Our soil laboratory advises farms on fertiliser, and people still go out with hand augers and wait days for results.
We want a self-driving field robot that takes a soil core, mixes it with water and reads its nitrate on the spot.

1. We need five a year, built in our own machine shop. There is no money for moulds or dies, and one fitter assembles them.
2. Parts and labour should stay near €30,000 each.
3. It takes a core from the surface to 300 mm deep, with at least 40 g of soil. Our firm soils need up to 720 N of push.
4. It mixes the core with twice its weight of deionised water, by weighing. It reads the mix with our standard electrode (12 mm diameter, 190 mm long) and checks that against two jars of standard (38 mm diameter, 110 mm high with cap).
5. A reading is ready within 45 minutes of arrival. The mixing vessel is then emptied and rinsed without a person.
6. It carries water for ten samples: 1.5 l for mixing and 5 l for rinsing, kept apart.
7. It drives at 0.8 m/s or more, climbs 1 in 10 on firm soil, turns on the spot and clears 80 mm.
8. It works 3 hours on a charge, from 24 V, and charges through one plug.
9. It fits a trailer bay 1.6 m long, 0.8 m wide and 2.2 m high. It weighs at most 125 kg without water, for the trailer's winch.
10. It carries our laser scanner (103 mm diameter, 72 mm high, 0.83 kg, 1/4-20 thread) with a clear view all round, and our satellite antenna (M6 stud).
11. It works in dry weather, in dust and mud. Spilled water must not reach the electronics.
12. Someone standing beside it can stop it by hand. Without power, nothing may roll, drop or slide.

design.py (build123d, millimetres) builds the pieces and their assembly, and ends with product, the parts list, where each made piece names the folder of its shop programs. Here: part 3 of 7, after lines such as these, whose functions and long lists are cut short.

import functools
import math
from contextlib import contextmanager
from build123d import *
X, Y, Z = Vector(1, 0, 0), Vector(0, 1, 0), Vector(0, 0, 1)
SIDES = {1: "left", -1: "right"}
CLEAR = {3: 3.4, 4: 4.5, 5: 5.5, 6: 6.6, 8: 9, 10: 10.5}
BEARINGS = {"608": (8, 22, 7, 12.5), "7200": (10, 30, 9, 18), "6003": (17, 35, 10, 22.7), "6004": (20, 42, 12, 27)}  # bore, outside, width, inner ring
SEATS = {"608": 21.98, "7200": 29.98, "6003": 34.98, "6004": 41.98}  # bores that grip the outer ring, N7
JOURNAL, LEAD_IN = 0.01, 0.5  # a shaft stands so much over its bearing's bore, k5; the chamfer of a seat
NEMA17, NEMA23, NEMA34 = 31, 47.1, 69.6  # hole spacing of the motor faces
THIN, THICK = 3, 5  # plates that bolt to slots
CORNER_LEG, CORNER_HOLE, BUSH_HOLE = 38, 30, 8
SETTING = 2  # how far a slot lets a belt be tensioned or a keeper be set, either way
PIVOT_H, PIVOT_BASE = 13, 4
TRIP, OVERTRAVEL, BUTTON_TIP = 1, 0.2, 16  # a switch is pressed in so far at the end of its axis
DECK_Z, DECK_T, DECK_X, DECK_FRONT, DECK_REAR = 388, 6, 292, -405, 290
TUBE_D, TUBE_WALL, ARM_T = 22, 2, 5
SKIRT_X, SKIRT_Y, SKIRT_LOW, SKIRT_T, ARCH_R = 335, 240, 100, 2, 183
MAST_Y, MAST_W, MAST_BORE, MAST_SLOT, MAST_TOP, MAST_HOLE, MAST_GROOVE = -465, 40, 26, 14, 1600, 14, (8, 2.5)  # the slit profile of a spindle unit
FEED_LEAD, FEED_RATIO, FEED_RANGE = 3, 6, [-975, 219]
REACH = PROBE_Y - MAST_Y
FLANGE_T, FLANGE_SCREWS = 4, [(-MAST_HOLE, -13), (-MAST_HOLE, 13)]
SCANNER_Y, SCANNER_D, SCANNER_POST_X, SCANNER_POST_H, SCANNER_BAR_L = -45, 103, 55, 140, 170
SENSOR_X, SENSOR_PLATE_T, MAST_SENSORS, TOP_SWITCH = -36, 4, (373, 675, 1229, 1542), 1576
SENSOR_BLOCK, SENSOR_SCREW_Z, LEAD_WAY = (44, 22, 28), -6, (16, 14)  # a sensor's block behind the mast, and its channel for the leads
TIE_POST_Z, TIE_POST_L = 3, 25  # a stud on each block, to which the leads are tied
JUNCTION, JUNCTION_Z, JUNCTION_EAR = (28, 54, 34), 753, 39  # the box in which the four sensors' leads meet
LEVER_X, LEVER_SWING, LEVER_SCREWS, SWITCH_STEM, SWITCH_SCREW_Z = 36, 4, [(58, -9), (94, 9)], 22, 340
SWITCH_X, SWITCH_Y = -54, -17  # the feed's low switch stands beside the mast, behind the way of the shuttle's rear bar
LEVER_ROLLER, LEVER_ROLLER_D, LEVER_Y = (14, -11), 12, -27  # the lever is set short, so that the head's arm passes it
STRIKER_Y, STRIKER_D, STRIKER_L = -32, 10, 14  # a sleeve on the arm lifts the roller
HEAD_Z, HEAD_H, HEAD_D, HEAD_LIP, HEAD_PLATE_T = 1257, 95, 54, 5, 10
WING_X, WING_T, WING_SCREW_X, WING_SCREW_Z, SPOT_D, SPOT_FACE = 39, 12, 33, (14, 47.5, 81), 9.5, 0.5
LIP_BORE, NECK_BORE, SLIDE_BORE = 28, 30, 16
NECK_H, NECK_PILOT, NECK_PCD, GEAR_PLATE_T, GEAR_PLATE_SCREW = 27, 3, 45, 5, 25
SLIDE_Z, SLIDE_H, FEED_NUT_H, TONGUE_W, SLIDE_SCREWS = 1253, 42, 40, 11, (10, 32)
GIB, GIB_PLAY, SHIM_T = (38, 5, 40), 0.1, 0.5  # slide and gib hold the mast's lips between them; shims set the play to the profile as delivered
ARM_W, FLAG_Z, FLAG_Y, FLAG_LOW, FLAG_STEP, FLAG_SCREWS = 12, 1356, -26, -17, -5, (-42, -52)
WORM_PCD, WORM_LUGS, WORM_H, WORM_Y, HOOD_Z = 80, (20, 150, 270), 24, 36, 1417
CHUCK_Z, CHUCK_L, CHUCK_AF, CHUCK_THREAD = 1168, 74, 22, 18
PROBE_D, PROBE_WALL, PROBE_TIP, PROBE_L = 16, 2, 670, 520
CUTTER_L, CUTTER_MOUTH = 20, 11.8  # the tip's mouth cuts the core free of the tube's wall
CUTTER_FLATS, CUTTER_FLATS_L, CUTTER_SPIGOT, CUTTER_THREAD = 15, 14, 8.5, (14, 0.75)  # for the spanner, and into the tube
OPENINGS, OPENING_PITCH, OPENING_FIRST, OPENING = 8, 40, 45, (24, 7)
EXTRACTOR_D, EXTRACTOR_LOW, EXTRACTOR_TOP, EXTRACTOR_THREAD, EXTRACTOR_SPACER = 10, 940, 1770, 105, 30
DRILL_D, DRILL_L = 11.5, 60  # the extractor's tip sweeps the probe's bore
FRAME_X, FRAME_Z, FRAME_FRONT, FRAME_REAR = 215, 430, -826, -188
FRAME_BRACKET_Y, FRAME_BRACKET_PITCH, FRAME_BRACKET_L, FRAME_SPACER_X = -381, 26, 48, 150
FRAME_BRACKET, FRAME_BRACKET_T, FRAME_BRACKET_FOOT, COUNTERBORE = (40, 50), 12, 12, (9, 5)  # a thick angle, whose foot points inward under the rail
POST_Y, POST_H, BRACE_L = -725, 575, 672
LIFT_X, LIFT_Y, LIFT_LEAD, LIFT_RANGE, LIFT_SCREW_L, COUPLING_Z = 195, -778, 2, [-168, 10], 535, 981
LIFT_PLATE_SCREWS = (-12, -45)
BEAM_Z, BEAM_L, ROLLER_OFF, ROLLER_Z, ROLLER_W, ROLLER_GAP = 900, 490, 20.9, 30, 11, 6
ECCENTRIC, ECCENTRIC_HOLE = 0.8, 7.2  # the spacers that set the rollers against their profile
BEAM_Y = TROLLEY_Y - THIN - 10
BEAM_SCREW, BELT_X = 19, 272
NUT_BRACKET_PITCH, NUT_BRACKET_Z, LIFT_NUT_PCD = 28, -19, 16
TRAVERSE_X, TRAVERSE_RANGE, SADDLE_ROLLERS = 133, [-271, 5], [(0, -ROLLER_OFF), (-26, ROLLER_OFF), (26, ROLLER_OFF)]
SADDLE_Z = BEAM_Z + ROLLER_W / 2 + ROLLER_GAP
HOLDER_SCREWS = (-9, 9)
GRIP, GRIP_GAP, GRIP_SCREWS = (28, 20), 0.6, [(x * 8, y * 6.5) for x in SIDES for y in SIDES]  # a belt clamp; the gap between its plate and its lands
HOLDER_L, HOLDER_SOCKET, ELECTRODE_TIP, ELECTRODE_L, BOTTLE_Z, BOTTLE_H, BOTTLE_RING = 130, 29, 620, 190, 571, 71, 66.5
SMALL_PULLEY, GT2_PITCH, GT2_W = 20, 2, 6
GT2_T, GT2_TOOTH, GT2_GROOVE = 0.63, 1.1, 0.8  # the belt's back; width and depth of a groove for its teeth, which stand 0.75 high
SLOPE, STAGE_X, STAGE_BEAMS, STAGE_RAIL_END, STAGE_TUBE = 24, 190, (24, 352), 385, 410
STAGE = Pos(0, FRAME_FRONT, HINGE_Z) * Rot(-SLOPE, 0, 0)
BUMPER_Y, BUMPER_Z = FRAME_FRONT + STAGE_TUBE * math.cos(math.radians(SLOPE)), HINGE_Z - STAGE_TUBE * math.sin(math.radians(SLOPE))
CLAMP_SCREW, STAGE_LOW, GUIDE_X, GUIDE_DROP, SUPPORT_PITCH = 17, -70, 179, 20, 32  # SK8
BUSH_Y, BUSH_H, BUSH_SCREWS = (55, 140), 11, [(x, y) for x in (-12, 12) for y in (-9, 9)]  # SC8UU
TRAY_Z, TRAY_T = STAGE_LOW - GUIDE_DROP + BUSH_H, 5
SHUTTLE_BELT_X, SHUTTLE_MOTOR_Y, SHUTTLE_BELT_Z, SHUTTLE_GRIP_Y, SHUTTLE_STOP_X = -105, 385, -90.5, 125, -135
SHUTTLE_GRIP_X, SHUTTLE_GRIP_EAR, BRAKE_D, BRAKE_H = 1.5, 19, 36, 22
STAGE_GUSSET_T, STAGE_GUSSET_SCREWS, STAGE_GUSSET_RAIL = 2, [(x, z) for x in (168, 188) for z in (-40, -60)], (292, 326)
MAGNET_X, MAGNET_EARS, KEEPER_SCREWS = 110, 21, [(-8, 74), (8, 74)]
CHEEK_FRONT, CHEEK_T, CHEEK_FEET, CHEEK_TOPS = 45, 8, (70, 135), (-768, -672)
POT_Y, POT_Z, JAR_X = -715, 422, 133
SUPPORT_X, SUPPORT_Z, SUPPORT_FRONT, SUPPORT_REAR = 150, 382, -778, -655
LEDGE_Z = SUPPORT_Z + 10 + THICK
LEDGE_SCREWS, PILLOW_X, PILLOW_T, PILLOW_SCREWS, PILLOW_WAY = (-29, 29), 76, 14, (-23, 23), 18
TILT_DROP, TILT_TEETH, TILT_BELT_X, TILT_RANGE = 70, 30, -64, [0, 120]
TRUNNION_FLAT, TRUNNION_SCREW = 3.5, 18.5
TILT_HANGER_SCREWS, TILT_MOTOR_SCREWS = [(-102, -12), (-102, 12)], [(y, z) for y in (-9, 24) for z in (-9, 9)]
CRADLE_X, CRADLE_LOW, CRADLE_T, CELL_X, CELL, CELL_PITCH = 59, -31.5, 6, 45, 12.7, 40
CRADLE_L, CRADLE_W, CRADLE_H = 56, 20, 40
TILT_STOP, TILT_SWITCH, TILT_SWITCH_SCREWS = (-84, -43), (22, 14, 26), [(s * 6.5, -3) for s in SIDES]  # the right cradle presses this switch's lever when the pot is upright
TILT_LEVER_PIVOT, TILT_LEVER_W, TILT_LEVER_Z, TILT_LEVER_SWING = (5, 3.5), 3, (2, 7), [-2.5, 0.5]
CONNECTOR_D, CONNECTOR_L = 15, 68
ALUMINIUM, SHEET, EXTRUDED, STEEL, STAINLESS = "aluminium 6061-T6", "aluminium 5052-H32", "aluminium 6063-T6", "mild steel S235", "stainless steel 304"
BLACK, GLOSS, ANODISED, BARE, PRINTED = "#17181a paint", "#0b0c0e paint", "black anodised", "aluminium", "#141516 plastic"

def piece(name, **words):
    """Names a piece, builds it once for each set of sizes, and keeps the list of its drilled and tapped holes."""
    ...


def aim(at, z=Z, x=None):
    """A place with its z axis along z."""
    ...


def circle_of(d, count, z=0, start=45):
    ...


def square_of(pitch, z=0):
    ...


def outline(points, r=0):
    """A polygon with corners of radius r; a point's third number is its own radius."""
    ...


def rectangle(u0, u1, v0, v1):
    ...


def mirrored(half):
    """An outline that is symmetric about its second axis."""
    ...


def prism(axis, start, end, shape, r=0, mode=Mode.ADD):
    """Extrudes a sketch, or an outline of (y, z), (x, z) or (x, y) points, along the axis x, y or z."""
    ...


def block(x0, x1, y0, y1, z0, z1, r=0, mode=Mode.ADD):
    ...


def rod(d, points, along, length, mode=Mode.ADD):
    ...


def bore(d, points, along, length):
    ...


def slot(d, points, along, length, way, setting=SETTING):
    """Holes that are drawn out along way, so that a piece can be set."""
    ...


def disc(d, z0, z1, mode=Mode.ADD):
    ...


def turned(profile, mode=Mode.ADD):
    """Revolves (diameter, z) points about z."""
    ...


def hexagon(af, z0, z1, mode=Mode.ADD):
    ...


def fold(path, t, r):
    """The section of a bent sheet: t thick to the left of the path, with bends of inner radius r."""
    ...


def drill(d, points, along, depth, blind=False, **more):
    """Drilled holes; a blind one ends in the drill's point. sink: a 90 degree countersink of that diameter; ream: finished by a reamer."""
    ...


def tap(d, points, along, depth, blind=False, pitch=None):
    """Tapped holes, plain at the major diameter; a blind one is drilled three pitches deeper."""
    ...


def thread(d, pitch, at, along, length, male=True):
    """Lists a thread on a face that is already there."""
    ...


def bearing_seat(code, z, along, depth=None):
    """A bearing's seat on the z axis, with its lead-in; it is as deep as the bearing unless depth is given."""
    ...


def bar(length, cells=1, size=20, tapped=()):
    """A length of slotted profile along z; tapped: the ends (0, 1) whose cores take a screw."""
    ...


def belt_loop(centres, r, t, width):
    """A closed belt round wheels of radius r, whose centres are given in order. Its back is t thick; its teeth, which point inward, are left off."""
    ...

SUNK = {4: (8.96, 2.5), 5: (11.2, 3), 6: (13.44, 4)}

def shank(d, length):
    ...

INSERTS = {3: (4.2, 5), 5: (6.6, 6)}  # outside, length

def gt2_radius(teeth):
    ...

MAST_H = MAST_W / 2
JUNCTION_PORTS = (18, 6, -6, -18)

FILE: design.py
@piece("Extractor tip", bought="twist drill 11.5 mm with a threaded shank M6", finish="blackened steel", material="tool steel O1")
def make_extractor_tip():
    with BuildSketch() as section:
        Circle(DRILL_D / 2)
        with PolarLocations(6, 2):
            Circle(4.5, mode=Mode.SUBTRACT)
    flutes = Solid.extrude_linear_with_rotation(section.face(), (0, 0, 0), (0, 0, DRILL_L - 10), 290)
    with BuildPart() as p:
        with Locations((0, 0, -DRILL_L)):
            add(flutes)
        turned([(0.4, -DRILL_L), (14, -DRILL_L), (14, 4 - DRILL_L)], Mode.SUBTRACT)
        turned([(0, -10), (DRILL_D - 0.1, -10), (DRILL_D - 0.1, -5), (EXTRACTOR_D - 0.1, 0), (0, 0)])
        disc(6, 0, 9)
        thread(6, 1, (0, 0, 0), Z, 9)
    return p.part


@piece("Scanner bar", material=EXTRUDED, finish=BARE)
def make_scanner_bar():
    with BuildPart() as p:
        bar(SCANNER_BAR_L, 2)
        drill(CLEAR[5], [(s * 10, -10, SCANNER_BAR_L / 2 + k * SCANNER_POST_X) for s in SIDES for k in (-1, 0, 1)], Y, 20)
    return p.part


@piece("Scanner post", material=EXTRUDED, finish=ANODISED)
def make_scanner_post():
    with BuildPart() as p:
        bar(SCANNER_POST_H, 2, tapped=(0, 1))
    return p.part


SCANNER_SCREWS = [(x * SCANNER_POST_X, y * 10) for x in SIDES for y in SIDES]


@piece("Scanner plate", material=ALUMINIUM, finish=BLACK)
def make_scanner_plate():
    with BuildPart() as p:
        disc(SCANNER_D, -THICK, 0)
        block(-SCANNER_POST_X - 11, SCANNER_POST_X + 11, -21, 21, -THICK, 0, r=3)
        disc(6.8, -THICK, 0, Mode.SUBTRACT)
        drill(CLEAR[5], SCANNER_SCREWS, -Z, THICK, sink=SUNK[5][0])
    return p.part


SCANNER = "laser scanner, 16 channels, 12 V 8 W"


@piece("Scanner", bought=SCANNER, finish=BARE, material=ALUMINIUM, grams=780)
def make_scanner():
    d = SCANNER_D
    with BuildPart() as p:
        turned([(0, 0), (d, 0), (d, 19), (d - 12, 19), (d - 12, 57), (d - 2, 57), (d - 2, 72, 4), (0, 72)])
        rod(12, [(0, d / 2 - 2, 9)], Y, 14)
        tap(6.35, [(0, 0, 0)], Z, 8, blind=True, pitch=1.27)  # 1/4-20 tripod thread
    return p.part


@piece("Scanner window", bought=SCANNER, finish="#08090b plastic", material="PC", grams=50)
def make_scanner_window():
    with BuildPart() as p:
        turned([(SCANNER_D - 12, 19), (SCANNER_D - 1, 19), (SCANNER_D - 3, 57), (SCANNER_D - 12, 57)])
    return p.part


@piece("Tripod screw", bought="socket button screw 1/4-20 x 7/16", finish="stainless steel", material=STAINLESS)
def make_tripod_screw():
    with BuildPart() as p:
        turned([*shank(6.35, 11), (6.35, 0), (11, 0), (11, 1), (7, 3.3), (0, 3.3)])
        hexagon(4, 1, 3.3, Mode.SUBTRACT)
        thread(6.35, 1.27, (0, 0, 0), -Z, 11)
    return p.part


@piece("Sensor block", material="PETG", finish="#a4a7a9 plastic")
def make_sensor_block():
    """y from the mast's back; the sensor sits in its ear."""
    (w, depth, h), (way, deep) = SENSOR_BLOCK, LEAD_WAY
    with BuildPart() as p:
        prism("y", 0, depth, rectangle(-w / 2, w / 2, -h / 2, h / 2), r=1.5)
        prism("y", 0, SENSOR_PLATE_T, rectangle(SENSOR_X - h / 2, 0, -h / 2, h / 2), r=1.5)
        block(-way / 2, way / 2, depth - deep, 2 * depth, -h / 2, h / 2, r=3, mode=Mode.SUBTRACT)
        bore(CLEAR[5], [(s * MAST_HOLE, 0, SENSOR_SCREW_Z) for s in SIDES], Y, depth)
        bore(12.4, [(SENSOR_X, 0, 0)], Y, SENSOR_PLATE_T)
        bore(INSERTS[5][0], [(w / 2, depth / 2, TIE_POST_Z)], -X, 8)
    return p.part


@piece("Junction box", bought="passive sensor junction box, four ports, 30 V 2 A, IP67", finish="light grey plastic", material="PBT-GF30", grams=55)
def make_junction_box():
    """Its back lies at z = 0, its four ports toward -x."""
    w, length, h = JUNCTION
    with BuildPart() as p:
        block(-w / 2, w / 2, -length / 2, length / 2, 0, h, r=3)
        block(-7, 7, -JUNCTION_EAR - 6, JUNCTION_EAR + 6, 0, THIN, r=3)
        bore(CLEAR[5], [(0, s * JUNCTION_EAR) for s in SIDES], Z, THIN)
        rod(9, [(-w / 2, y, h - 9) for y in JUNCTION_PORTS], -X, 5)
        rod(11, [(0, -length / 2, h - 9)], -Y, 6)
    return p.part


@piece("Line connector", bought="circular line connector GX12, plug and socket with a screw ring, 5 A", finish="nickel", material="zinc", grams=32)
def make_line_connector():
    d, length = CONNECTOR_D, CONNECTOR_L
    shell = [(8, 0), (9.5, 1), (9.5, 8), (d - 3, 11), (d - 3, 24), (d - 4, 24), (d - 4, 26)]
    with BuildPart() as p:
        turned([(0, 0), *shell, (d, 26), (d, 36), (d - 3, 36), (d - 3, 39), (d - 1, 39), (d - 1, length - 26), *[(u, length - z) for u, z in shell[::-1]], (0, length)])
        bore(1, circle_of(d + 0.3, 20, 27), Z, 8)
        for z in (2, length - 7):
            block(-7, 7, -2, 2, z, z + 5, r=1)  # cable clamps
    return p.part


@piece("Switch plate", material=ALUMINIUM, finish=BARE)
def make_switch_plate():
    with BuildPart() as p:
        prism("y", 0, SENSOR_PLATE_T, rectangle(-MAST_H - 2, 104, -15, 15), r=3)
        bore(CLEAR[5], [(s * MAST_HOLE, 0, 0) for s in SIDES], Y, SENSOR_PLATE_T)
        tap(4, [(x, 0, z) for x, z in LEVER_SCREWS], Y, SENSOR_PLATE_T)
    return p.part


LOW_SWITCH = FLAG_Z + FLAG_STEP + FEED_RANGE[0] + TRIP


@piece("Switch bracket", material=SHEET, finish=BLACK)
def make_switch_bracket():
    shelf = LOW_SWITCH - SWITCH_STEM + THIN
    with BuildPart() as p:
        prism("y", SWITCH_Y - 15, MAST_H + 1, fold([(-MAST_H, SWITCH_SCREW_Z - 9), (-MAST_H, shelf), (SWITCH_X - 13, shelf)], THIN, 4))
        bore(CLEAR[5], [(-MAST_H, s * MAST_HOLE, SWITCH_SCREW_Z) for s in SIDES], -X, THIN)
        bore(12.3, [(SWITCH_X, SWITCH_Y, shelf)], -Z, THIN)
    return p.part


LEVER_SWITCH = "limit switch with an adjustable roller lever, normally closed, 5 A 250 V"


@piece("Lever switch", bought=LEVER_SWITCH, finish="#1f62c4 plastic", material="PA6-GF30", grams=110)
def make_lever_switch():
    with BuildPart() as p:
        prism("y", -6, MAST_H, rectangle(48, 102, -14, 14), r=2)
        block(27, 48, -4, MAST_H - 2, -11, 11, r=2)
        rod(16, [(102, 7, 0)], X, 12)
        bore(CLEAR[4], [(x, -6, z) for x, z in LEVER_SCREWS], Y, 26)
        bore(7.05, [(LEVER_X, -4, 0)], Y, 8)
    return p.part


@piece("Switch lever", bought=LEVER_SWITCH, finish="chrome", material=STEEL, grams=25)
def make_switch_lever():
    x, z = LEVER_ROLLER
    with BuildSketch() as lever:
        with Locations(Pos(LEVER_X, 0) * Rot(0, 0, math.degrees(math.atan2(-z, LEVER_X - x))) * Pos(17, 0)):
            SlotOverall(93, 10)
            with Locations((17, 0)):
                SlotOverall(44, 4, mode=Mode.SUBTRACT)
    with BuildPart() as p:
        prism("y", LEVER_Y - 2, LEVER_Y, lever.sketch)
        rod(7, [(LEVER_X, LEVER_Y, 0)], Y, 4 - LEVER_Y)
        rod(LEVER_ROLLER_D, [(x, LEVER_Y - 2, z)], -Y, 6)
    return p.part


@piece("Bumper tube", material=STAINLESS, finish="stainless steel")
def make_bumper_tube():
    with BuildPart() as p:
        turned(rectangle(TUBE_D - 2 * TUBE_WALL, TUBE_D, 0, SKIRT_X - MAST_H - FLANGE_T))
    return p.part


@piece("Bumper flange", material=STAINLESS, finish="stainless steel")
def make_bumper_flange():
    with BuildPart() as p:
        prism("x", -FLANGE_T / 2, FLANGE_T / 2, rectangle(-MAST_H - 2, BUMPER_Y - MAST_Y + 15.5, -21, 21), r=4)
        bore(CLEAR[5], [(-FLANGE_T / 2, y, z) for y, z in FLANGE_SCREWS], X, FLANGE_T)
    return p.part


UPPER_SLIDE_Z = SLIDE_Z + SLIDE_H + FEED_NUT_H
ARM_SCREW_Z = [z + dz for z in (SLIDE_Z, UPPER_SLIDE_Z) for dz in SLIDE_SCREWS]
HEAD_TOP = HEAD_Z + HEAD_H
GEAR_PLATE_Z = HEAD_TOP + NECK_H
WORM_Z = GEAR_PLATE_Z + GEAR_PLATE_T
GIB_Y = -MAST_H - GIB_PLAY
SLIDE_TONGUE, ARM_FRONT, ARM_REAR = -GIB_Y - SHIM_T, REACH + HEAD_D / 2 + HEAD_PLATE_T, GIB_Y - GIB[1]
STRIKER_Z = TOP_SWITCH + LEVER_ROLLER[1] - (LEVER_ROLLER_D + STRIKER_D) / 2 + TRIP - FEED_RANGE[1]

@functools.cache
def slide_section():
    """Two arcs bear behind the mast's lips; sides, back and tongue stand clear of the profile."""
    with BuildSketch() as section:
        Circle(MAST_BORE / 2 - 0.05)
        add(outline(mirrored([(11.5, -MAST_H), (11.5, 4), (4, 11.5)])), mode=Mode.INTERSECT)
        Rectangle(TONGUE_W, SLIDE_TONGUE, align=(Align.CENTER, Align.MAX))
        fillet([v for v in section.vertices() if abs(v.X) < MAST_SLOT / 2 and 1 - SLIDE_TONGUE < v.Y < 0], 4.5)
    return section.sketch


@piece("Feed slide", material="phosphor bronze", finish="bronze")
def make_feed_slide():
    with BuildPart() as p:
        prism("z", 0, SLIDE_H, slide_section())
        disc(SLIDE_BORE, 0, SLIDE_H, Mode.SUBTRACT)
        tap(6, [(0, -SLIDE_TONGUE, z) for z in SLIDE_SCREWS], Y, 13)
    return p.part


@piece("Slide gib", material="phenolic laminate", finish=PRINTED)
def make_slide_gib():  # it runs on the mast's front, and wipes it
    w, t, h = GIB
    with BuildPart() as p:
        block(-w / 2, w / 2, -t, 0, (SLIDE_H - h) / 2, (SLIDE_H + h) / 2)
        drill(CLEAR[6], [(0, -t, z) for z in SLIDE_SCREWS], Y, t)
    return p.part


@piece("Head arm", material=ALUMINIUM, finish=ANODISED)
def make_head_arm():
    low, high = SLIDE_Z + SLIDE_H + 0.2, UPPER_SLIDE_Z - 0.2
    with BuildPart() as p:
        prism("x", -ARM_W / 2, ARM_W / 2, [(ARM_FRONT, SLIDE_Z), (ARM_REAR, SLIDE_Z), (ARM_REAR, low), (-11.4, low), (-11.4, high), (ARM_REAR, high), (ARM_REAR, UPPER_SLIDE_Z + SLIDE_H), (ARM_FRONT, UPPER_SLIDE_Z + SLIDE_H)])
        drill(CLEAR[6], [(0, ARM_FRONT, z) for z in ARM_SCREW_Z], Y, ARM_REAR - ARM_FRONT)
        tap(4, [(-ARM_W / 2, y, FLAG_Z) for y in FLAG_SCREWS] + [(-ARM_W / 2, STRIKER_Y, STRIKER_Z)], X, ARM_W)
    return p.part


@piece("Sensor flag", material=STEEL, finish=BLACK)
def make_sensor_flag():  # its ear reaches back over the low switch
    ear, tip = SWITCH_X + 1, SWITCH_Y + 6
    with BuildPart() as p:
        prism("z", FLAG_LOW, 10, fold([(-ARM_W / 2, ARM_FRONT + 1), (-ARM_W / 2, FLAG_Y), (ear, FLAG_Y), (ear, tip)], 2, 2))
        block(ear - 2, SWITCH_X + 10, FLAG_Y - 2, tip, FLAG_LOW, FLAG_STEP, mode=Mode.SUBTRACT)
        bore(CLEAR[4], [(-ARM_W / 2, y, 0) for y in FLAG_SCREWS], -X, 2)
    return p.part


WING_SCREWS = [(s * WING_SCREW_X, HEAD_Z + z) for s in SIDES for z in WING_SCREW_Z]


@piece("Head plate", material=ALUMINIUM, finish=ANODISED)
def make_head_plate():
    with BuildPart() as p:
        prism("y", 0, HEAD_PLATE_T, [(WING_X, SLIDE_Z), (WING_X, GEAR_PLATE_Z), (-WING_X, GEAR_PLATE_Z), (-WING_X, SLIDE_Z + 80, 5), (-WING_X - 20, SLIDE_Z + 80, 5), (-WING_X - 20, SLIDE_Z, 5)])
        drill(CLEAR[6], [(0, 0, z) for z in ARM_SCREW_Z], Y, HEAD_PLATE_T, sink=SUNK[6][0])
        tap(5, [(x, 0, z) for x, z in WING_SCREWS], Y, HEAD_PLATE_T)
        tap(5, [(s * GEAR_PLATE_SCREW, HEAD_PLATE_T / 2, GEAR_PLATE_Z) for s in SIDES], -Z, 13, blind=True)
    return p.part


@functools.cache
def head_section():
    r = HEAD_D / 2
    with BuildSketch() as section:
        Circle(r - 0.2)
        Polygon(*rectangle(-WING_X, WING_X, r - WING_T, r), align=None)
        fillet([v for v in section.vertices() if abs(v.Y - r + WING_T) < 0.01 and abs(v.X) < r], 8.5)
    return section.sketch


@piece("Head housing", material=ALUMINIUM, finish=ANODISED)
def make_head_housing():
    with BuildPart() as p:
        prism("z", 0, HEAD_H, head_section())
        bearing_seat("6003", HEAD_H, -Z, HEAD_H - HEAD_LIP)
        disc(LIP_BORE, 0, HEAD_LIP, Mode.SUBTRACT)
        tap(4, circle_of(NECK_PCD, 4, HEAD_H), -Z, 10, blind=True)
        drill(CLEAR[5], [(x, HEAD_D / 2, z - HEAD_Z) for x, z in WING_SCREWS], -Y, WING_T)
        bore(SPOT_D, [(x, HEAD_D / 2 - WING_T + SPOT_FACE, z - HEAD_Z) for x, z in WING_SCREWS], -Y, WING_T)
    return p.part


def neck_profile():
    pilot = SEATS["6003"] - 0.04
    return [(pilot - 1, -NECK_PILOT), (pilot, 0.5 - NECK_PILOT), (pilot, 0), (HEAD_D - 1, 0), (HEAD_D - 1, NECK_H)]


@piece("Head neck", material=ALUMINIUM, finish=BARE)
def make_head_neck():
    with BuildPart() as p:
        turned([(NECK_BORE, -NECK_PILOT), *neck_profile(), (NECK_BORE, NECK_H)])
        drill(CLEAR[4], circle_of(NECK_PCD, 4, NECK_H), -Z, NECK_H)
    return p.part


SPINDLE_LOW, SPINDLE_TOP = CHUCK_Z + CHUCK_L - CHUCK_THREAD + 3, WORM_Z + WORM_H + 3
SPINDLE_BEARINGS = HEAD_Z + HEAD_LIP, HEAD_TOP - NECK_PILOT - BEARINGS["6003"][2]
SPINDLE_FLATS, SPINDLE_THREAD, SPINDLE_BORE = 15, 26, 12
SPINDLE_MOUTH = [(SPINDLE_BORE + 1.6, SPINDLE_TOP), (SPINDLE_BORE, SPINDLE_TOP - 1.5)]


def spindle_profile():
    low, high = SPINDLE_BEARINGS[0] + BEARINGS["6003"][2], SPINDLE_BEARINGS[1]
    neck, d = SPINDLE_LOW + SPINDLE_THREAD + 4, BEARINGS["6003"][0] + JOURNAL
    return [(14, SPINDLE_LOW), (16, SPINDLE_LOW + 1), (16, neck), (d, neck + 0.5), (d, low), (22, low), (22, high), (d, high), (d, SPINDLE_TOP - 0.5), (16, SPINDLE_TOP)]


@piece("Probe spindle", material="steel C45", finish="blackened steel")
def make_probe_spindle():
    with BuildPart() as p:
        turned([(SPINDLE_BORE, SPINDLE_LOW), *spindle_profile(), *SPINDLE_MOUTH])
        for s in SIDES:
            block(s * SPINDLE_FLATS / 2, s * 10, -10, 10, WORM_Z - 1, SPINDLE_TOP, mode=Mode.SUBTRACT)
        thread(16, 1.5, (0, 0, SPINDLE_LOW), Z, SPINDLE_THREAD)
    return p.part


WORM_SCREWS = [circle_of(WORM_PCD, 1, start=a)[0][:2] for a in WORM_LUGS]


@piece("Gear plate", material=ALUMINIUM, finish=BARE)
def make_gear_plate():
    y = HEAD_D / 2 + HEAD_PLATE_T
    with BuildPart() as p:
        prism("z", -GEAR_PLATE_T, 0, [(-19, -47), (19, -47), (47, -19), (47, 16), (36, 24), (36, y + 4), (-36, y + 4), (-47, 26), (-47, -19)], r=3)
        disc(24, -GEAR_PLATE_T, 0, Mode.SUBTRACT)
        drill(CLEAR[4], circle_of(NECK_PCD, 4), -Z, GEAR_PLATE_T, sink=SUNK[4][0])
        drill(CLEAR[5], [(s * GEAR_PLATE_SCREW, y - HEAD_PLATE_T / 2) for s in SIDES], -Z, GEAR_PLATE_T, sink=SUNK[5][0])
        tap(4, WORM_SCREWS, -Z, GEAR_PLATE_T)
    return p.part


WORM_MOTOR = "flat worm-geared motor 12 V 30 W, 60 rpm, with hollow output"


@piece("Spin gearmotor", bought=WORM_MOTOR, finish="zinc steel", material="aluminium A380", grams=520)
def make_spin_gearmotor():
    with BuildPart() as p:
        disc(70, 0, WORM_H)
        rod(12, WORM_SCREWS, Z, WORM_H)
        rod(22, [(-18, WORM_Y, WORM_H / 2)], X, 60)
        rod(34, [(42, WORM_Y, WORM_H / 2)], X, 62)
        disc(26.2, 0, WORM_H, Mode.SUBTRACT)
        disc(56.4, 5.9, WORM_H - 5.9, Mode.SUBTRACT)
        bore(CLEAR[4], WORM_SCREWS, Z, WORM_H)
    return p.part


@piece("Spin worm wheel", bought=WORM_MOTOR, finish="steel", material="acetal (POM)", grams=60)
def make_spin_worm_wheel():
    with BuildSketch() as seat:
        Circle(8.55)
        Rectangle(SPINDLE_FLATS + 0.06, 20, mode=Mode.INTERSECT)
    with BuildPart() as p:
        disc(26, 1, WORM_H - 1)
        disc(56, 6, WORM_H - 6)
        prism("z", 0, WORM_H, seat.sketch, mode=Mode.SUBTRACT)
    return p.part


@piece("Spin hood", material="PETG", finish=PRINTED)
def make_spin_hood():
    top, wall = HOOD_Z - WORM_Z, 2
    shape = outline([(-51, -21), (-21, -51), (21, -51), (51, -21), (51, 15), (110, 15), (110, 58), (34, 58), (26, 50), (-32, 50), (-51, 31)], 3)
    with BuildSketch() as room:
        add(shape)
        offset(amount=-wall)
    with BuildPart() as p:
        prism("z", 2, top, shape)
        prism("z", 2, top - wall, room.sketch, mode=Mode.SUBTRACT)
        rod(11, [(x, y, WORM_H) for x, y in WORM_SCREWS], Z, top - wall - WORM_H)
        bore(CLEAR[4], WORM_SCREWS, Z, top)
        disc(26.3, 0, top, Mode.SUBTRACT)
    return p.part


@piece("Rod funnel", material="PETG", finish=PRINTED)
def make_rod_funnel():
    with BuildPart() as p:
        turned([(SPINDLE_BORE + 0.4, -4), (26, -4), (26, 0), (36, 0), (36, 8), (54, 45), (56, 46), (56, 49), (49, 49), (SPINDLE_BORE + 0.4, 4)])
    return p.part


CHUCK_SOCKET, PROBE_BORE = PROBE_TIP + PROBE_L - CHUCK_Z, PROBE_D - 2 * PROBE_WALL
CUTTER_LIP = [(CUTTER_MOUTH + 0.6, 0), (PROBE_D, 6), (PROBE_D, CUTTER_L)]
CUTTER_END = [(CUTTER_THREAD[0] - 1, CUTTER_L + CUTTER_SPIGOT), (CUTTER_THREAD[0], CUTTER_L + CUTTER_SPIGOT - 0.5), (CUTTER_THREAD[0], CUTTER_L), (PROBE_D, CUTTER_L)]
CUTTER_SEAT = CUTTER_THREAD[0] + 0.05, 2


@piece("Probe chuck", material=STAINLESS, finish="#6a5b4a paint")
def make_probe_chuck():
    with BuildPart() as p:
        hexagon(CHUCK_AF, 0, CHUCK_L)
        disc(PROBE_BORE, 0, CHUCK_L, Mode.SUBTRACT)
        disc(PROBE_D + 0.1, 0, CHUCK_SOCKET, Mode.SUBTRACT)
        tap(16, [(0, 0, CHUCK_L)], -Z, CHUCK_THREAD, blind=True, pitch=1.5)
    return p.part


@piece("Probe", material=STAINLESS, finish="stainless steel")
def make_probe():
    with BuildSketch() as openings:
        with Locations([(0, OPENING_FIRST + k * OPENING_PITCH) for k in range(OPENINGS)]):
            SlotOverall(*OPENING, rotation=90)
    with BuildPart() as p:
        turned(rectangle(PROBE_BORE, PROBE_D, CUTTER_L, PROBE_L))
        tap(CUTTER_THREAD[0], [(0, 0, CUTTER_L)], Z, CUTTER_SPIGOT + 1.5, blind=True, pitch=CUTTER_THREAD[1])
        disc(CUTTER_SEAT[0], CUTTER_L, CUTTER_L + CUTTER_SEAT[1], Mode.SUBTRACT)
        prism("x", 0, PROBE_D, openings.sketch, mode=Mode.SUBTRACT)
    return p.part


@piece("Probe tip", material="stainless steel 420", finish="blackened steel")
def make_probe_tip():
    top = CUTTER_L + CUTTER_SPIGOT
    with BuildPart() as p:
        turned([(CUTTER_MOUTH, 0), *CUTTER_LIP, *CUTTER_END[-2::-1], (CUTTER_MOUTH, top)])
        for s in SIDES:
            block(s * CUTTER_FLATS / 2, s * 10, -10, 10, 0, CUTTER_FLATS_L, mode=Mode.SUBTRACT)
        thread(*CUTTER_THREAD, (0, 0, top), -Z, CUTTER_SPIGOT - 1.5)
    return p.part


# ---------------------------------------------------------------- Front frame and gantry

FRAME_TOP, CROSS_L = FRAME_Z + 10, 2 * FRAME_X - 20


@piece("Frame rail", material=EXTRUDED, finish=ANODISED)
def make_frame_rail():
    length = FRAME_REAR - FRAME_FRONT + 20
    with BuildPart() as p:
        bar(length)
        drill(CLEAR[5], [(-10, 0, 10), (-10, 0, length - 10)], X, 20)
        drill(CLEAR[5], [(0, -10, POST_Y - FRAME_FRONT + 10)], Y, 20)
    return p.part


@piece("Cross bar", material=EXTRUDED, finish=ANODISED)
def make_cross_bar():
    with BuildPart() as p:
        bar(CROSS_L, tapped=(0, 1))
    return p.part


@piece("Frame rear bar", material=EXTRUDED, finish=ANODISED)
def make_frame_rear_bar():
    with BuildPart() as p:
        bar(CROSS_L, tapped=(0, 1))
        drill(CLEAR[5], [(0, -10, CROSS_L / 2 + s * FRAME_SPACER_X) for s in SIDES], Y, 20)
    return p.part


FRAME_BRACKET_HOLES = [(FRAME_BRACKET_T, s * FRAME_BRACKET_PITCH / 2, FRAME_Z - DECK_Z) for s in SIDES]


@piece("Frame bracket", material=ALUMINIUM, finish=BARE)
def make_frame_bracket():
    """x from the rail's outer face."""
    (w, h), t = FRAME_BRACKET, FRAME_BRACKET_T
    with BuildPart() as p:
        prism("y", -FRAME_BRACKET_L / 2, FRAME_BRACKET_L / 2, [(t - w, 0), (t, 0), (t, h), (0, h), (0, t), (t - w, t)])
        bore(CLEAR[5], FRAME_BRACKET_HOLES, -X, t)
        bore(COUNTERBORE[0], FRAME_BRACKET_HOLES, -X, COUNTERBORE[1])
        tap(5, [(-FRAME_BRACKET_FOOT, y, 0) for _, y, _ in FRAME_BRACKET_HOLES], Z, t)
    return p.part


@piece("Gantry post", material=EXTRUDED, finish=ANODISED)
def make_gantry_post():
    with BuildPart() as p:
        bar(POST_H, tapped=(0,))
        drill(CLEAR[5], [(-10, 0, POST_H - 10)], X, 20)
    return p.part


@piece("Gantry brace", material=EXTRUDED, finish=BARE)
def make_gantry_brace():
    with BuildPart() as p:
        bar(BRACE_L, tapped=(0, 1))
    return p.part


@piece("Lift beam", material=EXTRUDED, finish=ANODISED)
def make_lift_beam():
    with BuildPart() as p:
        bar(BEAM_L)
    return p.part


def stepper_holes(along, depth, at=(0, 0, 0)):
    """The NEMA 17 face in a plate."""
    frame = aim(at, along)
    bore(22.4, [at], along, depth)
    bore(CLEAR[3], [(frame * Pos(p)).position for p in square_of(NEMA17)], along, depth)


@piece("Lift motor plate", material=SHEET, finish=BLACK)
def make_lift_motor_plate():
    y = POST_Y - LIFT_Y
    with BuildPart() as p:
        prism("z", -THIN / 2, THIN / 2, [(-22, -22), (22, -22), (22, y + 10), (LIFT_PLATE_SCREWS[1] - 10, y + 10), (LIFT_PLATE_SCREWS[1] - 10, y - 10), (-22, 20)], r=3)
        stepper_holes(Z, THIN, (0, 0, -THIN / 2))
        bore(CLEAR[5], [(x, y, -THIN / 2) for x in LIFT_PLATE_SCREWS], Z, THIN)
    return p.part


@piece("Lift coupling", bought="beam coupling 5 to 8, 19 x 25", finish=BARE, material=ALUMINIUM)
def make_lift_coupling():
    with BuildPart() as p:
        turned([(8, 0), (19, 0), (19, 25), (5, 25), (5, 12), (8, 12)])
        for z in (9, 12, 15):
            turned(rectangle(16, 19, z, z + 0.8), Mode.SUBTRACT)
        tap(3, [(9.5, 0, 4.5)], -X, 6)
        tap(3, [(9.5, 0, 20.5)], -X, 7.5)
    return p.part


LIFT_SCREW = "lead screw Tr8 x 2 with a flanged brass nut"


@piece("Lift screw", bought=LIFT_SCREW, finish="stainless steel", material=STAINLESS)
def make_lift_screw():
    with BuildPart() as p:
        turned([(0, -LIFT_SCREW_L), (6.5, -LIFT_SCREW_L), (8, 0.8 - LIFT_SCREW_L), (8, -0.8), (6.5, 0), (0, 0)])
    return p.part


@piece("Lift nut", bought=LIFT_SCREW, finish="brass", material="brass C360")
def make_lift_nut():
    with BuildPart() as p:
        turned([(8.1, -5), (10.2, -5), (10.2, -3.5), (22, -3.5), (22, 0), (10.2, 0), (10.2, 10), (8.1, 10)])
        bore(CLEAR[3], circle_of(LIFT_NUT_PCD, 4, 0, 0), -Z, 3.5)
    return p.part


@piece("Nut bracket", material=SHEET, finish=BLACK)
def make_nut_bracket():
    """y from the beam's front face."""
    y = LIFT_Y - BEAM_Y + 10
    with BuildPart() as p:
        prism("x", -22, 22, fold([(y - 13, NUT_BRACKET_Z), (0, NUT_BRACKET_Z), (0, 9)], THIN, 4))
        bore(CLEAR[5], [(s * NUT_BRACKET_PITCH / 2, 0, 0) for s in SIDES], -Y, THIN)
        bore(10.5, [(0, y, NUT_BRACKET_Z)], Z, THIN)
        tap(3, [(s * LIFT_NUT_PCD / 2, y, NUT_BRACKET_Z) for s in SIDES], Z, THIN)
    return p.part


IDLER_X, IDLER_Z = BELT_X - NEMA17 / 2, NEMA17 / 2
TROLLEY_ROLLERS = [(x * ROLLER_OFF, z * ROLLER_Z) for x in SIDES for z in SIDES]


def trolley_plate(s, reach):
    """x from the post's axis; s: the side that its ear points to."""
    half = [(-30, 40), (30, 40), (30, 22), (reach, 22)]
    prism("y", -THIN, 0, [(s * x, z) for x, z in half] + [(s * x, -z) for x, z in half[::-1]], r=4)
    bore(5.1, [(x, 0, z) for x, z in TROLLEY_ROLLERS if s * x < 0], -Y, THIN)
    bore(ECCENTRIC_HOLE, [(x, 0, z + ECCENTRIC) for x, z in TROLLEY_ROLLERS if s * x > 0], -Y, THIN)
    bore(CLEAR[5], [(x * BEAM_SCREW, 0, 0) for x in SIDES], -Y, THIN)


@piece("Idler trolley", material=SHEET, finish=BLACK)
def make_idler_trolley():
    with BuildPart() as p:
        trolley_plate(1, IDLER_X - FRAME_X + 8 + SETTING)
        slot(CLEAR[3], [(IDLER_X - FRAME_X, 0, z * IDLER_Z) for z in SIDES], -Y, THIN, X)
    return p.part


@piece("Motor trolley", material=SHEET, finish=BLACK)
def make_motor_trolley():
    with BuildPart() as p:
        trolley_plate(-1, BELT_X - FRAME_X + 22)
        stepper_holes(-Y, THIN, (FRAME_X - BELT_X, 0, 0))
    return p.part


@piece("Traverse belt", bought="toothed belt GT2 x 6", finish="black rubber", material="rubber CR")
def make_traverse_belt():
    with BuildPart() as p:
        belt_loop([(IDLER_X, IDLER_Z), (-IDLER_X, IDLER_Z), (-BELT_X, 0), (-IDLER_X, -IDLER_Z), (IDLER_X, -IDLER_Z)], gt2_radius(SMALL_PULLEY), GT2_T, GT2_W)
    return p.part


HOLDER_Y, GRIP_LANDS = POT_Y - BEAM_Y, BEAM_Z + IDLER_Z + gt2_radius(SMALL_PULLEY) - SADDLE_Z - THIN


@piece("Saddle", material=SHEET, finish=BLACK)
def make_saddle():
    with BuildPart() as p:
        prism("z", 0, THIN, mirrored([(12, -30), (38, -4), (38, 32), (16, HOLDER_Y + 15)]), r=4)
        bore(5.1, SADDLE_ROLLERS[1:], Z, THIN)
        bore(ECCENTRIC_HOLE, [(ECCENTRIC, -ROLLER_OFF)], Z, THIN)
        bore(BUSH_HOLE, [(0, HOLDER_Y)], Z, THIN)
        bore(3.2, [(x, HOLDER_Y) for x in HOLDER_SCREWS], Z, THIN)
        tap(3, GRIP_SCREWS, Z, THIN)
    return p.part


def belt_channel(lands):
    """A channel along x, open toward +z, for both ends of a GT2 belt: their teeth lie in its grooves, and the clamp plate leaves room for the back alone."""
    h, w = GRIP[0] / 2, GT2_W / 2 + 0.2
    block(-2 * h, 2 * h, -w, w, lands, lands + GRIP_GAP, mode=Mode.SUBTRACT)
    for x in range(GT2_PITCH - GRIP[0] // 2, GRIP[0] // 2, GT2_PITCH):
        block(x - GT2_TOOTH / 2, x + GT2_TOOTH / 2, -w, w, lands - GT2_GROOVE, lands, mode=Mode.SUBTRACT)


@piece("Traverse grip", material="PETG", finish=PRINTED)
def make_traverse_grip():
    length, w = GRIP
    with BuildPart() as p:
        block(-length / 2, length / 2, -w / 2, w / 2, 0, GRIP_LANDS + GRIP_GAP, r=2)
        belt_channel(GRIP_LANDS)
        bore(CLEAR[3], GRIP_SCREWS, Z, GRIP_LANDS + GRIP_GAP)
    return p.part


@piece("Belt clamp", material=SHEET, finish=ANODISED)
def make_belt_clamp():
    length, w = GRIP
    with BuildPart() as p:
        block(-length / 2, length / 2, -w / 2 - 1, w / 2 + 1, 0, THIN, r=2)
        bore(CLEAR[3], GRIP_SCREWS, Z, THIN)
    return p.part


@piece("Electrode holder", material="PETG", finish=PRINTED)
def make_electrode_holder():
    socket = HOLDER_SOCKET - HOLDER_L
    with BuildPart() as p:
        turned([(7, 0), (24, 0), (24, 2 - HOLDER_L), (21, -HOLDER_L), (12.5, -HOLDER_L), (12.5, socket), (7, socket)])
        bore(2.3, [(x, 0) for x in HOLDER_SCREWS], -Z, 12)
        bore(INSERTS[3][0], [(0, 12, 12 - HOLDER_L)], -Y, 8)
    return p.part


@piece("Electrode", bought="nitrate ion-selective combination electrode, 12 mm", finish="dark grey plastic", material="PVC", grams=45)
def make_electrode():
    groove = BOTTLE_Z + BOTTLE_RING - ELECTRODE_TIP
    with BuildPart() as p:
        turned([(0, 0), (11, 0), (12, 0.5), (12, groove - 0.75), (11.2, groove - 0.45), (11.2, groove + 0.45), (12, groove + 0.75), (12, ELECTRODE_L), (0, ELECTRODE_L)])
    return p.part


@piece("Storage bottle", bought="electrode storage bottle 30 ml", finish="white plastic", material="HDPE")
def make_storage_bottle():
    with BuildPart() as p:
        turned([(0, 0), (27, 0, 3), (27, BOTTLE_H, 2), (12.2, BOTTLE_H), (12.2, BOTTLE_H - 9), (24, BOTTLE_H - 9), (24, 1.5), (0, 1.5)])
        disc(14.2, BOTTLE_RING - 1.3, BOTTLE_RING + 1.3, Mode.SUBTRACT)
    return p.part


@piece("Bottle seal", bought="O-ring 11 x 1.8", finish="black rubber", material="rubber NBR")
def make_bottle_seal():
    with BuildPart() as p:
        Torus(6.4, 0.9)
    return p.part


# ---------------------------------------------------------------- Shuttle stage

STAGE_W, GUIDE_Z = 2 * STAGE_X + 20, STAGE_LOW - GUIDE_DROP
TRAY_TOP = TRAY_Z + TRAY_T


def on_stage(y, z):
    """The robot's (y, z) of a point of the stage."""
    at = (STAGE * Pos(0, y, z)).position
    return at.Y, at.Z


@piece("Stage beam", material=EXTRUDED, finish=BARE)
def make_stage_beam():
    with BuildPart() as p:
        bar(STAGE_W, 3)
    return p.part


@piece("Stage rail", material=EXTRUDED, finish=BARE)
def make_stage_rail():
    with BuildPart() as p:
        bar(STAGE_RAIL_END - PIVOT_H, tapped=(0, 1))
        drill(CLEAR[5], [(0, -10, STAGE_BEAMS[1] - PIVOT_H)], Y, 20)
    return p.part


@piece("{} stage gusset", material=SHEET, finish=BARE)
def make_stage_gusset(side):
    """One flange lies on the rear beam's front, the other on the rail's outside."""
    s, t = (1 if side == "Left" else -1), STAGE_GUSSET_T
    x, face, front = STAGE_W / 2, STAGE_BEAMS[1] - 10, STAGE_GUSSET_RAIL[0] - 10
    bend, inner = face - 2 * t, STAGE_GUSSET_SCREWS[0][0] - 10
    with BuildPart() as p:
        prism("z", STAGE_LOW, -14, [(s * u, *rest) for u, *rest in fold([(inner, face - t), (x, face - t), (x, bend - 6)], t, 2)])
        prism("x", *sorted((s * x, s * (x + t))), [(bend, STAGE_LOW), (bend, 9, 3), (front, 9, 3), (front, -12, 3), (bend - 10, STAGE_LOW, 3)])
        prism("x", -x - t, x + t, [(bend - 9, -14), (front + 14, -14), (bend - 9, -46)], r=3, mode=Mode.SUBTRACT)
        bore(CLEAR[5], [(s * u, face, z) for u, z in STAGE_GUSSET_SCREWS], -Y, t)
        bore(CLEAR[5], [(s * x, y, 0) for y in STAGE_GUSSET_RAIL], X * s, t)
    return p.part


PIPE_CLAMP = "split aluminium tube clamp 22 with a foot screw hole"


@piece("Clamp body", bought=PIPE_CLAMP, finish=BARE, material=ALUMINIUM)
def make_clamp_body():
    foot = STAGE_RAIL_END - STAGE_TUBE
    with BuildPart() as p:
        prism("x", -10, 10, [(foot, -10), (-16, -15), (-10, -22), (-0.4, -22), (-0.4, 22), (-10, 22), (-16, 15), (foot, 10)])
        bore(TUBE_D, [(-10, 0, 0)], X, 20)
        bore(CLEAR[5], [(0, 0, 0)], -Y, -foot)
        bore(10.5, [(0, 0, 0)], -Y, -foot - 6)
        tap(4, [(0, -0.4, s * CLAMP_SCREW) for s in SIDES], -Y, 15)
    return p.part


@piece("Clamp cap", bought=PIPE_CLAMP + ", its cap", finish=BARE, material=ALUMINIUM)
def make_clamp_cap():
    with BuildPart() as p:
        prism("x", -10, 10, [(0.4, -22), (8, -22), (8, -12.5), (15, -7, 6), (15, 7, 6), (8, 12.5), (8, 22), (0.4, 22)])
        bore(TUBE_D, [(-10, 0, 0)], X, 20)
        bore(CLEAR[4], [(0, 0, s * CLAMP_SCREW) for s in SIDES], Y, 8)
    return p.part


@piece("Shaft support", bought="shaft support SK8", finish=BLACK, material=ALUMINIUM)
def make_shaft_support():
    """Its foot lies on z = 0, the shaft below."""
    with BuildPart() as p:
        prism("y", -7, 7, mirrored([(21, 0), (21, -THICK), (9, -THICK), (9, -33)]))
        bore(8, [(0, -7, -GUIDE_DROP)], Y, 14)
        block(-0.6, 0.6, -7, 7, -33, -GUIDE_DROP, mode=Mode.SUBTRACT)
        bore(CLEAR[5], [(s * SUPPORT_PITCH / 2, 0) for s in SIDES], -Z, THICK)
        bore(CLEAR[4], [(9, 0, -28.5)], -X, 9)
        tap(4, [(-0.6, 0, -28.5)], -X, 8.4)
    return p.part


@piece("Guide rod", bought="hardened and ground shaft 8 h6 x 350", finish="chrome", material="hardened shaft steel")
def make_guide_rod():
    with BuildPart() as p:
        turned([(0, -175), (7, -175), (8, -174.5), (8, 174.5), (7, 175), (0, 175)])
    return p.part


@piece("Shaft collar", bought="shaft collar DIN 705 A 8", finish="zinc steel", material=STEEL)
def make_shaft_collar():
    with BuildPart() as p:
        turned(rectangle(8.02, 16, 0, 8))
        tap(4, [(8, 0, 4)], -X, 4.6)
    return p.part


@piece("Bushing block", bought="ball bushing block SC8UU", finish=BARE, material=ALUMINIUM, grams=52)
def make_bushing_block():
    with BuildPart() as p:
        prism("y", -15, 15, mirrored([(17, BUSH_H), (17, -7), (10, -7), (7, -11)]))
        bore(8.04, [(0, -15, 0)], Y, 30)
        tap(4, [(x, y, BUSH_H) for x, y in BUSH_SCREWS], -Z, 9, blind=True)
    return p.part


TRAY_SCREWS = [(s * GUIDE_X + x, y + dy) for s in SIDES for y in BUSH_Y for x, dy in BUSH_SCREWS]
SHUTTLE_GRIP = aim((SHUTTLE_BELT_X, SHUTTLE_GRIP_Y, SHUTTLE_BELT_Z), X, Y)
SHUTTLE_GRIP_SCREWS = [(SHUTTLE_BELT_X + SHUTTLE_GRIP_X, SHUTTLE_GRIP_Y + s * SHUTTLE_GRIP_EAR) for s in SIDES]


@piece("Shuttle tray", material="acrylic", finish="clear")
def make_shuttle_tray():
    front, rear, edge = STAGE_BEAMS[0] + BUTTON_TIP - TRIP, BUSH_Y[1] + 17, GUIDE_X + 19
    with BuildPart() as p:
        prism("z", 0, TRAY_T, mirrored([(74, rear - 38, 20), (74, front, 4), (edge, front, 4), (edge, rear, 4)]))
        bore(CLEAR[4], TRAY_SCREWS + [(s * SUPPORT_X, y) for s in SIDES for y in CHEEK_FEET] + [(MAGNET_X + x, y) for x, y in KEEPER_SCREWS], Z, TRAY_T)
        bore(CLEAR[3] + 0.2, SHUTTLE_GRIP_SCREWS, Z, TRAY_T)
    return p.part


@piece("Shuttle cheek", material=ALUMINIUM, finish=BLACK)
def make_shuttle_cheek():
    top, (y0, z0) = SUPPORT_Z - 10, on_stage(CHEEK_FRONT, TRAY_TOP)
    up = (STAGE * Pos(Z)).position - STAGE.position
    with BuildPart() as p:
        prism("x", -CHEEK_T / 2, CHEEK_T / 2, [(y0, z0), on_stage(CHEEK_FEET[1] + 15, TRAY_TOP), (SUPPORT_REAR - 7, top - 17), (SUPPORT_REAR - 7, top), (y0 + (top - z0) * up.Y / up.Z, top)], r=2)
        tap(4, [(0, *on_stage(y, TRAY_TOP)) for y in CHEEK_FEET], up, 13, blind=True)
        tap(4, [(0, y, top) for y in CHEEK_TOPS], -Z, 12, blind=True)
    return p.part


@piece("Shuttle motor plate", material=SHEET, finish=BARE)
def make_shuttle_motor_plate():
    y = STAGE_BEAMS[1] - SHUTTLE_MOTOR_Y
    with BuildPart() as p:
        block(-25, 25, y - 9 - SETTING, 22, -THIN, 0, r=3)
        stepper_holes(-Z, THIN)
        slot(CLEAR[5], [(s * SUPPORT_PITCH / 2, y) for s in SIDES], -Z, THIN, Y)
    return p.part


@piece("Shuttle belt", bought="toothed belt GT2 x 6", finish="black rubber", material="rubber CR")
def make_shuttle_belt():
    with BuildPart() as p:
        belt_loop([(STAGE_BEAMS[0], 0), (SHUTTLE_MOTOR_Y, 0)], gt2_radius(SMALL_PULLEY), GT2_T, GT2_W)
    return p.part


@piece("Shuttle grip", material="PETG", finish="#c0281e plastic")
def make_shuttle_grip():
    """It hangs inside the belt's loop. x runs along the belt and y up to the tray; z points from the loop's middle to the run that it holds."""
    r, tray, h = gt2_radius(SMALL_PULLEY), TRAY_Z - SHUTTLE_BELT_Z, SHUTTLE_GRIP_EAR + 4
    with BuildPart() as p:
        block(-h, h, -GRIP[1] / 2, tray, -2.5, r + GRIP_GAP, r=1)
        block(-h, -GRIP[0] / 2, -GT2_W / 2 - 0.2, GT2_W / 2 + 0.2, r - GT2_GROOVE, r, mode=Mode.SUBTRACT)
        block(GRIP[0] / 2, h, -GT2_W / 2 - 0.2, GT2_W / 2 + 0.2, r - GT2_GROOVE, r, mode=Mode.SUBTRACT)
        belt_channel(r)
        bore(2.3, [(x, y, -2.5) for x, y in GRIP_SCREWS], Z, 12)
        bore(2.3, [(s * SHUTTLE_GRIP_EAR, tray, SHUTTLE_GRIP_X) for s in SIDES], -Y, 13)
    return p.part


@piece("Holding magnet", bought="permanent holding magnet 80 N, released by 12 V 3 W", finish="zinc steel", material=STEEL)
def make_holding_magnet():
    with BuildPart() as p:
        block(-15, 15, -9, 9, 0, 20, r=2)
        block(-MAGNET_EARS - 6, MAGNET_EARS + 6, -9, 9, 0, THIN, r=2)
        bore(CLEAR[5], [(s * MAGNET_EARS, 0) for s in SIDES], Z, THIN)
    return p.part


@piece("Keeper", material=STEEL, finish="zinc steel")
def make_keeper():
    face = STAGE_BEAMS[0] + 30.1
    with BuildPart() as p:
        prism("x", -15, 15, fold([(face, 24), (face, 0), (KEEPER_SCREWS[0][1] + 8, 0)], THIN, 3))
        slot(CLEAR[4], KEEPER_SCREWS, Z, THIN, Y)
    return p.part


@piece("Support bar", material=EXTRUDED, finish=BARE)
def make_support_bar():
    with BuildPart() as p:
        bar(SUPPORT_REAR + 10 - SUPPORT_FRONT)
        drill(CLEAR[5], [(-10, 0, SUPPORT_REAR - SUPPORT_FRONT)], X, 20)
        drill(CLEAR[4], [(0, -10, y - SUPPORT_FRONT) for y in CHEEK_TOPS], Y, 20)
    return p.part


@piece("Support rear bar", material=EXTRUDED, finish=BARE)
def make_support_rear_bar():
    with BuildPart() as p:
        bar(2 * SUPPORT_X - 20, tapped=(0, 1))
    return p.part


LEDGE_TAPS = [(PILLOW_X + PILLOW_T / 2, y) for y in PILLOW_SCREWS] + [(JAR_X, 0)]


@piece("Ledge", material=ALUMINIUM, finish=BLACK)
def make_ledge():
    with BuildPart() as p:
        block(PILLOW_X - 4, SUPPORT_X + 10, -37, 37, -THICK, 0, r=4)
        bore(CLEAR[5], [(SUPPORT_X, y) for y in LEDGE_SCREWS], -Z, THICK)
        tap(4, LEDGE_TAPS, -Z, THICK)
    return p.part

@piece("Switch ledge", material=ALUMINIUM, finish=BLACK)
def make_switch_ledge():
    """The right ledge, with an ear for the pot's home switch."""
    (x, y), inner, outer = TILT_STOP, 4 - PILLOW_X, -SUPPORT_X - 10
    with BuildPart() as p:
        prism("z", -THICK, 0, [(outer, -37), (outer, 37), (inner, 37), (inner, y - 9), (x - 13, y - 9), (x - 28, -37)], r=4)
        bore(CLEAR[5], [(-SUPPORT_X, v) for v in LEDGE_SCREWS], -Z, THICK)
        tap(4, [(-u, v) for u, v in LEDGE_TAPS] + TILT_HANGER_SCREWS, -Z, THICK)
        tap(3, [(x + u, y + v) for u, v in TILT_SWITCH_SCREWS], -Z, THICK)
    return p.part


HOME_SWITCH = "sealed miniature limit switch with a hinged lever, normally closed, 1 A 30 V"


@piece("Home switch", bought=HOME_SWITCH, finish="#3f8fe0 plastic", material="PBT-GF30", grams=10)
def make_home_switch():
    (w, length, h), (low, high) = TILT_SWITCH, TILT_LEVER_Z
    with BuildPart() as p:
        block(-w / 2, w / 2, -length / 2, length / 2, 0, h, r=1.5)
        block(2, w / 2, 0.5, length / 2, low - 0.05, high + 0.05, mode=Mode.SUBTRACT)
        bore(2.05, [(*TILT_LEVER_PIVOT, high)], Z, 5)
        bore(CLEAR[3], TILT_SWITCH_SCREWS, Z, h)
    return p.part


@piece("Home switch lever", bought=HOME_SWITCH, finish=PRINTED, material="PBT-GF30", grams=1)
def make_home_switch_lever():
    pivot, tip = Vector(TILT_LEVER_PIVOT), Vector(CRADLE_T / 2 - CRADLE_X, -CRADLE_L / 2 - TILT_LEVER_W / 2) - Vector(TILT_STOP)
    with BuildSketch() as lever:
        SlotCenterPoint((pivot + tip) / 2, tip, TILT_LEVER_W)
    with BuildPart() as p:
        prism("z", *TILT_LEVER_Z, lever.sketch)
        rod(2, [(*TILT_LEVER_PIVOT, TILT_LEVER_Z[1])], Z, 4)
    return p.part


@functools.cache
def pillow_section():
    low = LEDGE_Z - POT_Z
    return outline(mirrored([(29, low), (29, low + 8), (15, low + 8, 4.5), (15, 15, 14.9)]))


@piece("Pillow", material=ALUMINIUM, finish=ANODISED)
def make_pillow():
    """Built lying down: z points outward along the trunnion, y is up."""
    with BuildPart() as p:
        prism("z", 0, PILLOW_T, pillow_section())
        bearing_seat("608", 0, Z)
        disc(PILLOW_WAY, 0, PILLOW_T, Mode.SUBTRACT)
        drill(CLEAR[4], [(x, LEDGE_Z - POT_Z, PILLOW_T / 2) for x in PILLOW_SCREWS], Y, 8)
    return p.part


@piece("Jar cup", material="PETG", finish=PRINTED)
def make_jar_cup():
    with BuildPart() as p:
        turned([(CLEAR[4], 0), (44, 0), (44, 18), (39.4, 18), (38.4, 17), (38.4, 4), (SUNK[4][0], 4), (CLEAR[4], 4 - (SUNK[4][0] - CLEAR[4]) / 2)])
    return p.part


@piece("Jar", bought="glass jar 80 ml, 38 x 107", finish="clear", material="glass")
def make_jar():
    with BuildPart() as p:
        turned([(0, 0), (38, 0, 2), (38, 80), (35, 83), (35, 107), (31, 107), (31, 82), (34, 79), (34, 3), (0, 3)])
    return p.part


@piece("Jar cap", bought="cap for the 80 ml jar", finish=PRINTED, material="PP")
def make_jar_cap():
    with BuildPart() as p:
        turned([(35, 83), (39, 83), (39, 110, 2), (0, 110), (0, 107), (35, 107)])
    return p.part


@piece("Tilt hanger", material=SHEET, finish=BARE)
def make_tilt_hanger():
    """y and z from the gearmotor's shaft."""
    top, x = LEDGE_Z - THICK - POT_Z + TILT_DROP, -PILLOW_X - 1
    with BuildPart() as p:
        prism("y", -19, 31, fold([(x, -17), (x, top), (TILT_HANGER_SCREWS[0][0] - 8, top)], THIN, 4))
        slot(8, [(x, 0, 0)], -X, THIN, Z)
        slot(CLEAR[3], [(x, y, z) for y, z in TILT_MOTOR_SCREWS], -X, THIN, Z)
        bore(CLEAR[4], [(hx, y, top) for hx, y in TILT_HANGER_SCREWS], -Z, THIN)
    return p.part


TILT_MOTOR = "worm-geared motor 12 V 6 W, 10 rpm, with encoder"


@piece("Tilt gearmotor", bought=TILT_MOTOR, finish="zinc steel", material="zinc", grams=150)
def make_tilt_gearmotor():
    """Its face lies at z = 0, the shaft toward +z."""
    with BuildPart() as p:
        block(-15, 31, -16, 16, -22, 0, r=3)
        rod(24.4, [(31, 0, -12.5)], X, 31)
        disc(6.1, -19, 0, Mode.SUBTRACT)
        disc(12.4, -14.1, -5.9, Mode.SUBTRACT)
        tap(3, TILT_MOTOR_SCREWS, -Z, 6, blind=True)
    return p.part


@piece("Tilt gearmotor shaft", bought=TILT_MOTOR, finish="steel", material=STEEL, grams=15)
def make_tilt_gearmotor_shaft():
    with BuildPart() as p:
        disc(6, -18, 21)
        disc(12, -14, -6)
        block(2.5, 4, -4, 4, 4, 21, mode=Mode.SUBTRACT)
    return p.part


@piece("Tilt belt", bought="toothed belt GT2 200 x 6", finish="black rubber", material="rubber CR")
def make_tilt_belt():
    with BuildPart() as p:
        belt_loop([(0, 0), (TILT_DROP, 0)], gt2_radius(TILT_TEETH), GT2_T, GT2_W)
    return p.part


# ---------------------------------------------------------------- Pot

@piece("Cradle", material=ALUMINIUM, finish=BLACK)
def make_cradle():
    x, z = -CRADLE_X, CRADLE_LOW
    with BuildPart() as p:
        prism("y", -CRADLE_L / 2, CRADLE_L / 2, [(x, z), (x, z + CRADLE_H), (x + CRADLE_T, z + CRADLE_H), (x + CRADLE_T, z + CRADLE_T), (x + CRADLE_W, z + CRADLE_T), (x + CRADLE_W, z)])
        drill(7.96, [(x, 0, 0)], X, CRADLE_T, ream=True)
        drill(CLEAR[5], [(-CELL_X, s * CELL_PITCH / 2, z) for s in SIDES], Z, CRADLE_T)
    return p.part


@piece("Trunnion", bought="hardened and ground shaft 8 m5 x 32, with a flat for a set screw", finish="chrome", material="hardened shaft steel")
def make_trunnion():
    m5 = 8 + JOURNAL  # a light press in the bearing, a firm one in the cradle
    with BuildPart() as p:
        turned([(0, 0), (7, 0), (m5, 0.5), (m5, 31.5), (7, 32), (0, 32)])
        block(TRUNNION_FLAT, 5, -4, 4, TRUNNION_SCREW - 3, TRUNNION_SCREW + 3, mode=Mode.SUBTRACT)
    return p.part


@piece("Load cell", bought="bar load cell 3 kg, 55 x 12.7 x 12.7, 5 V", finish=BARE, material=ALUMINIUM)
def make_load_cell():
    with BuildPart() as p:
        block(-CELL / 2, CELL / 2, -27.5, 27.5, 0, CELL)
        bore(10, [(-CELL / 2, s * 4, CELL / 2) for s in SIDES], X, CELL)
        tap(5, [(0, s * CELL_PITCH / 2) for s in SIDES], Z, CELL)
    return p.part
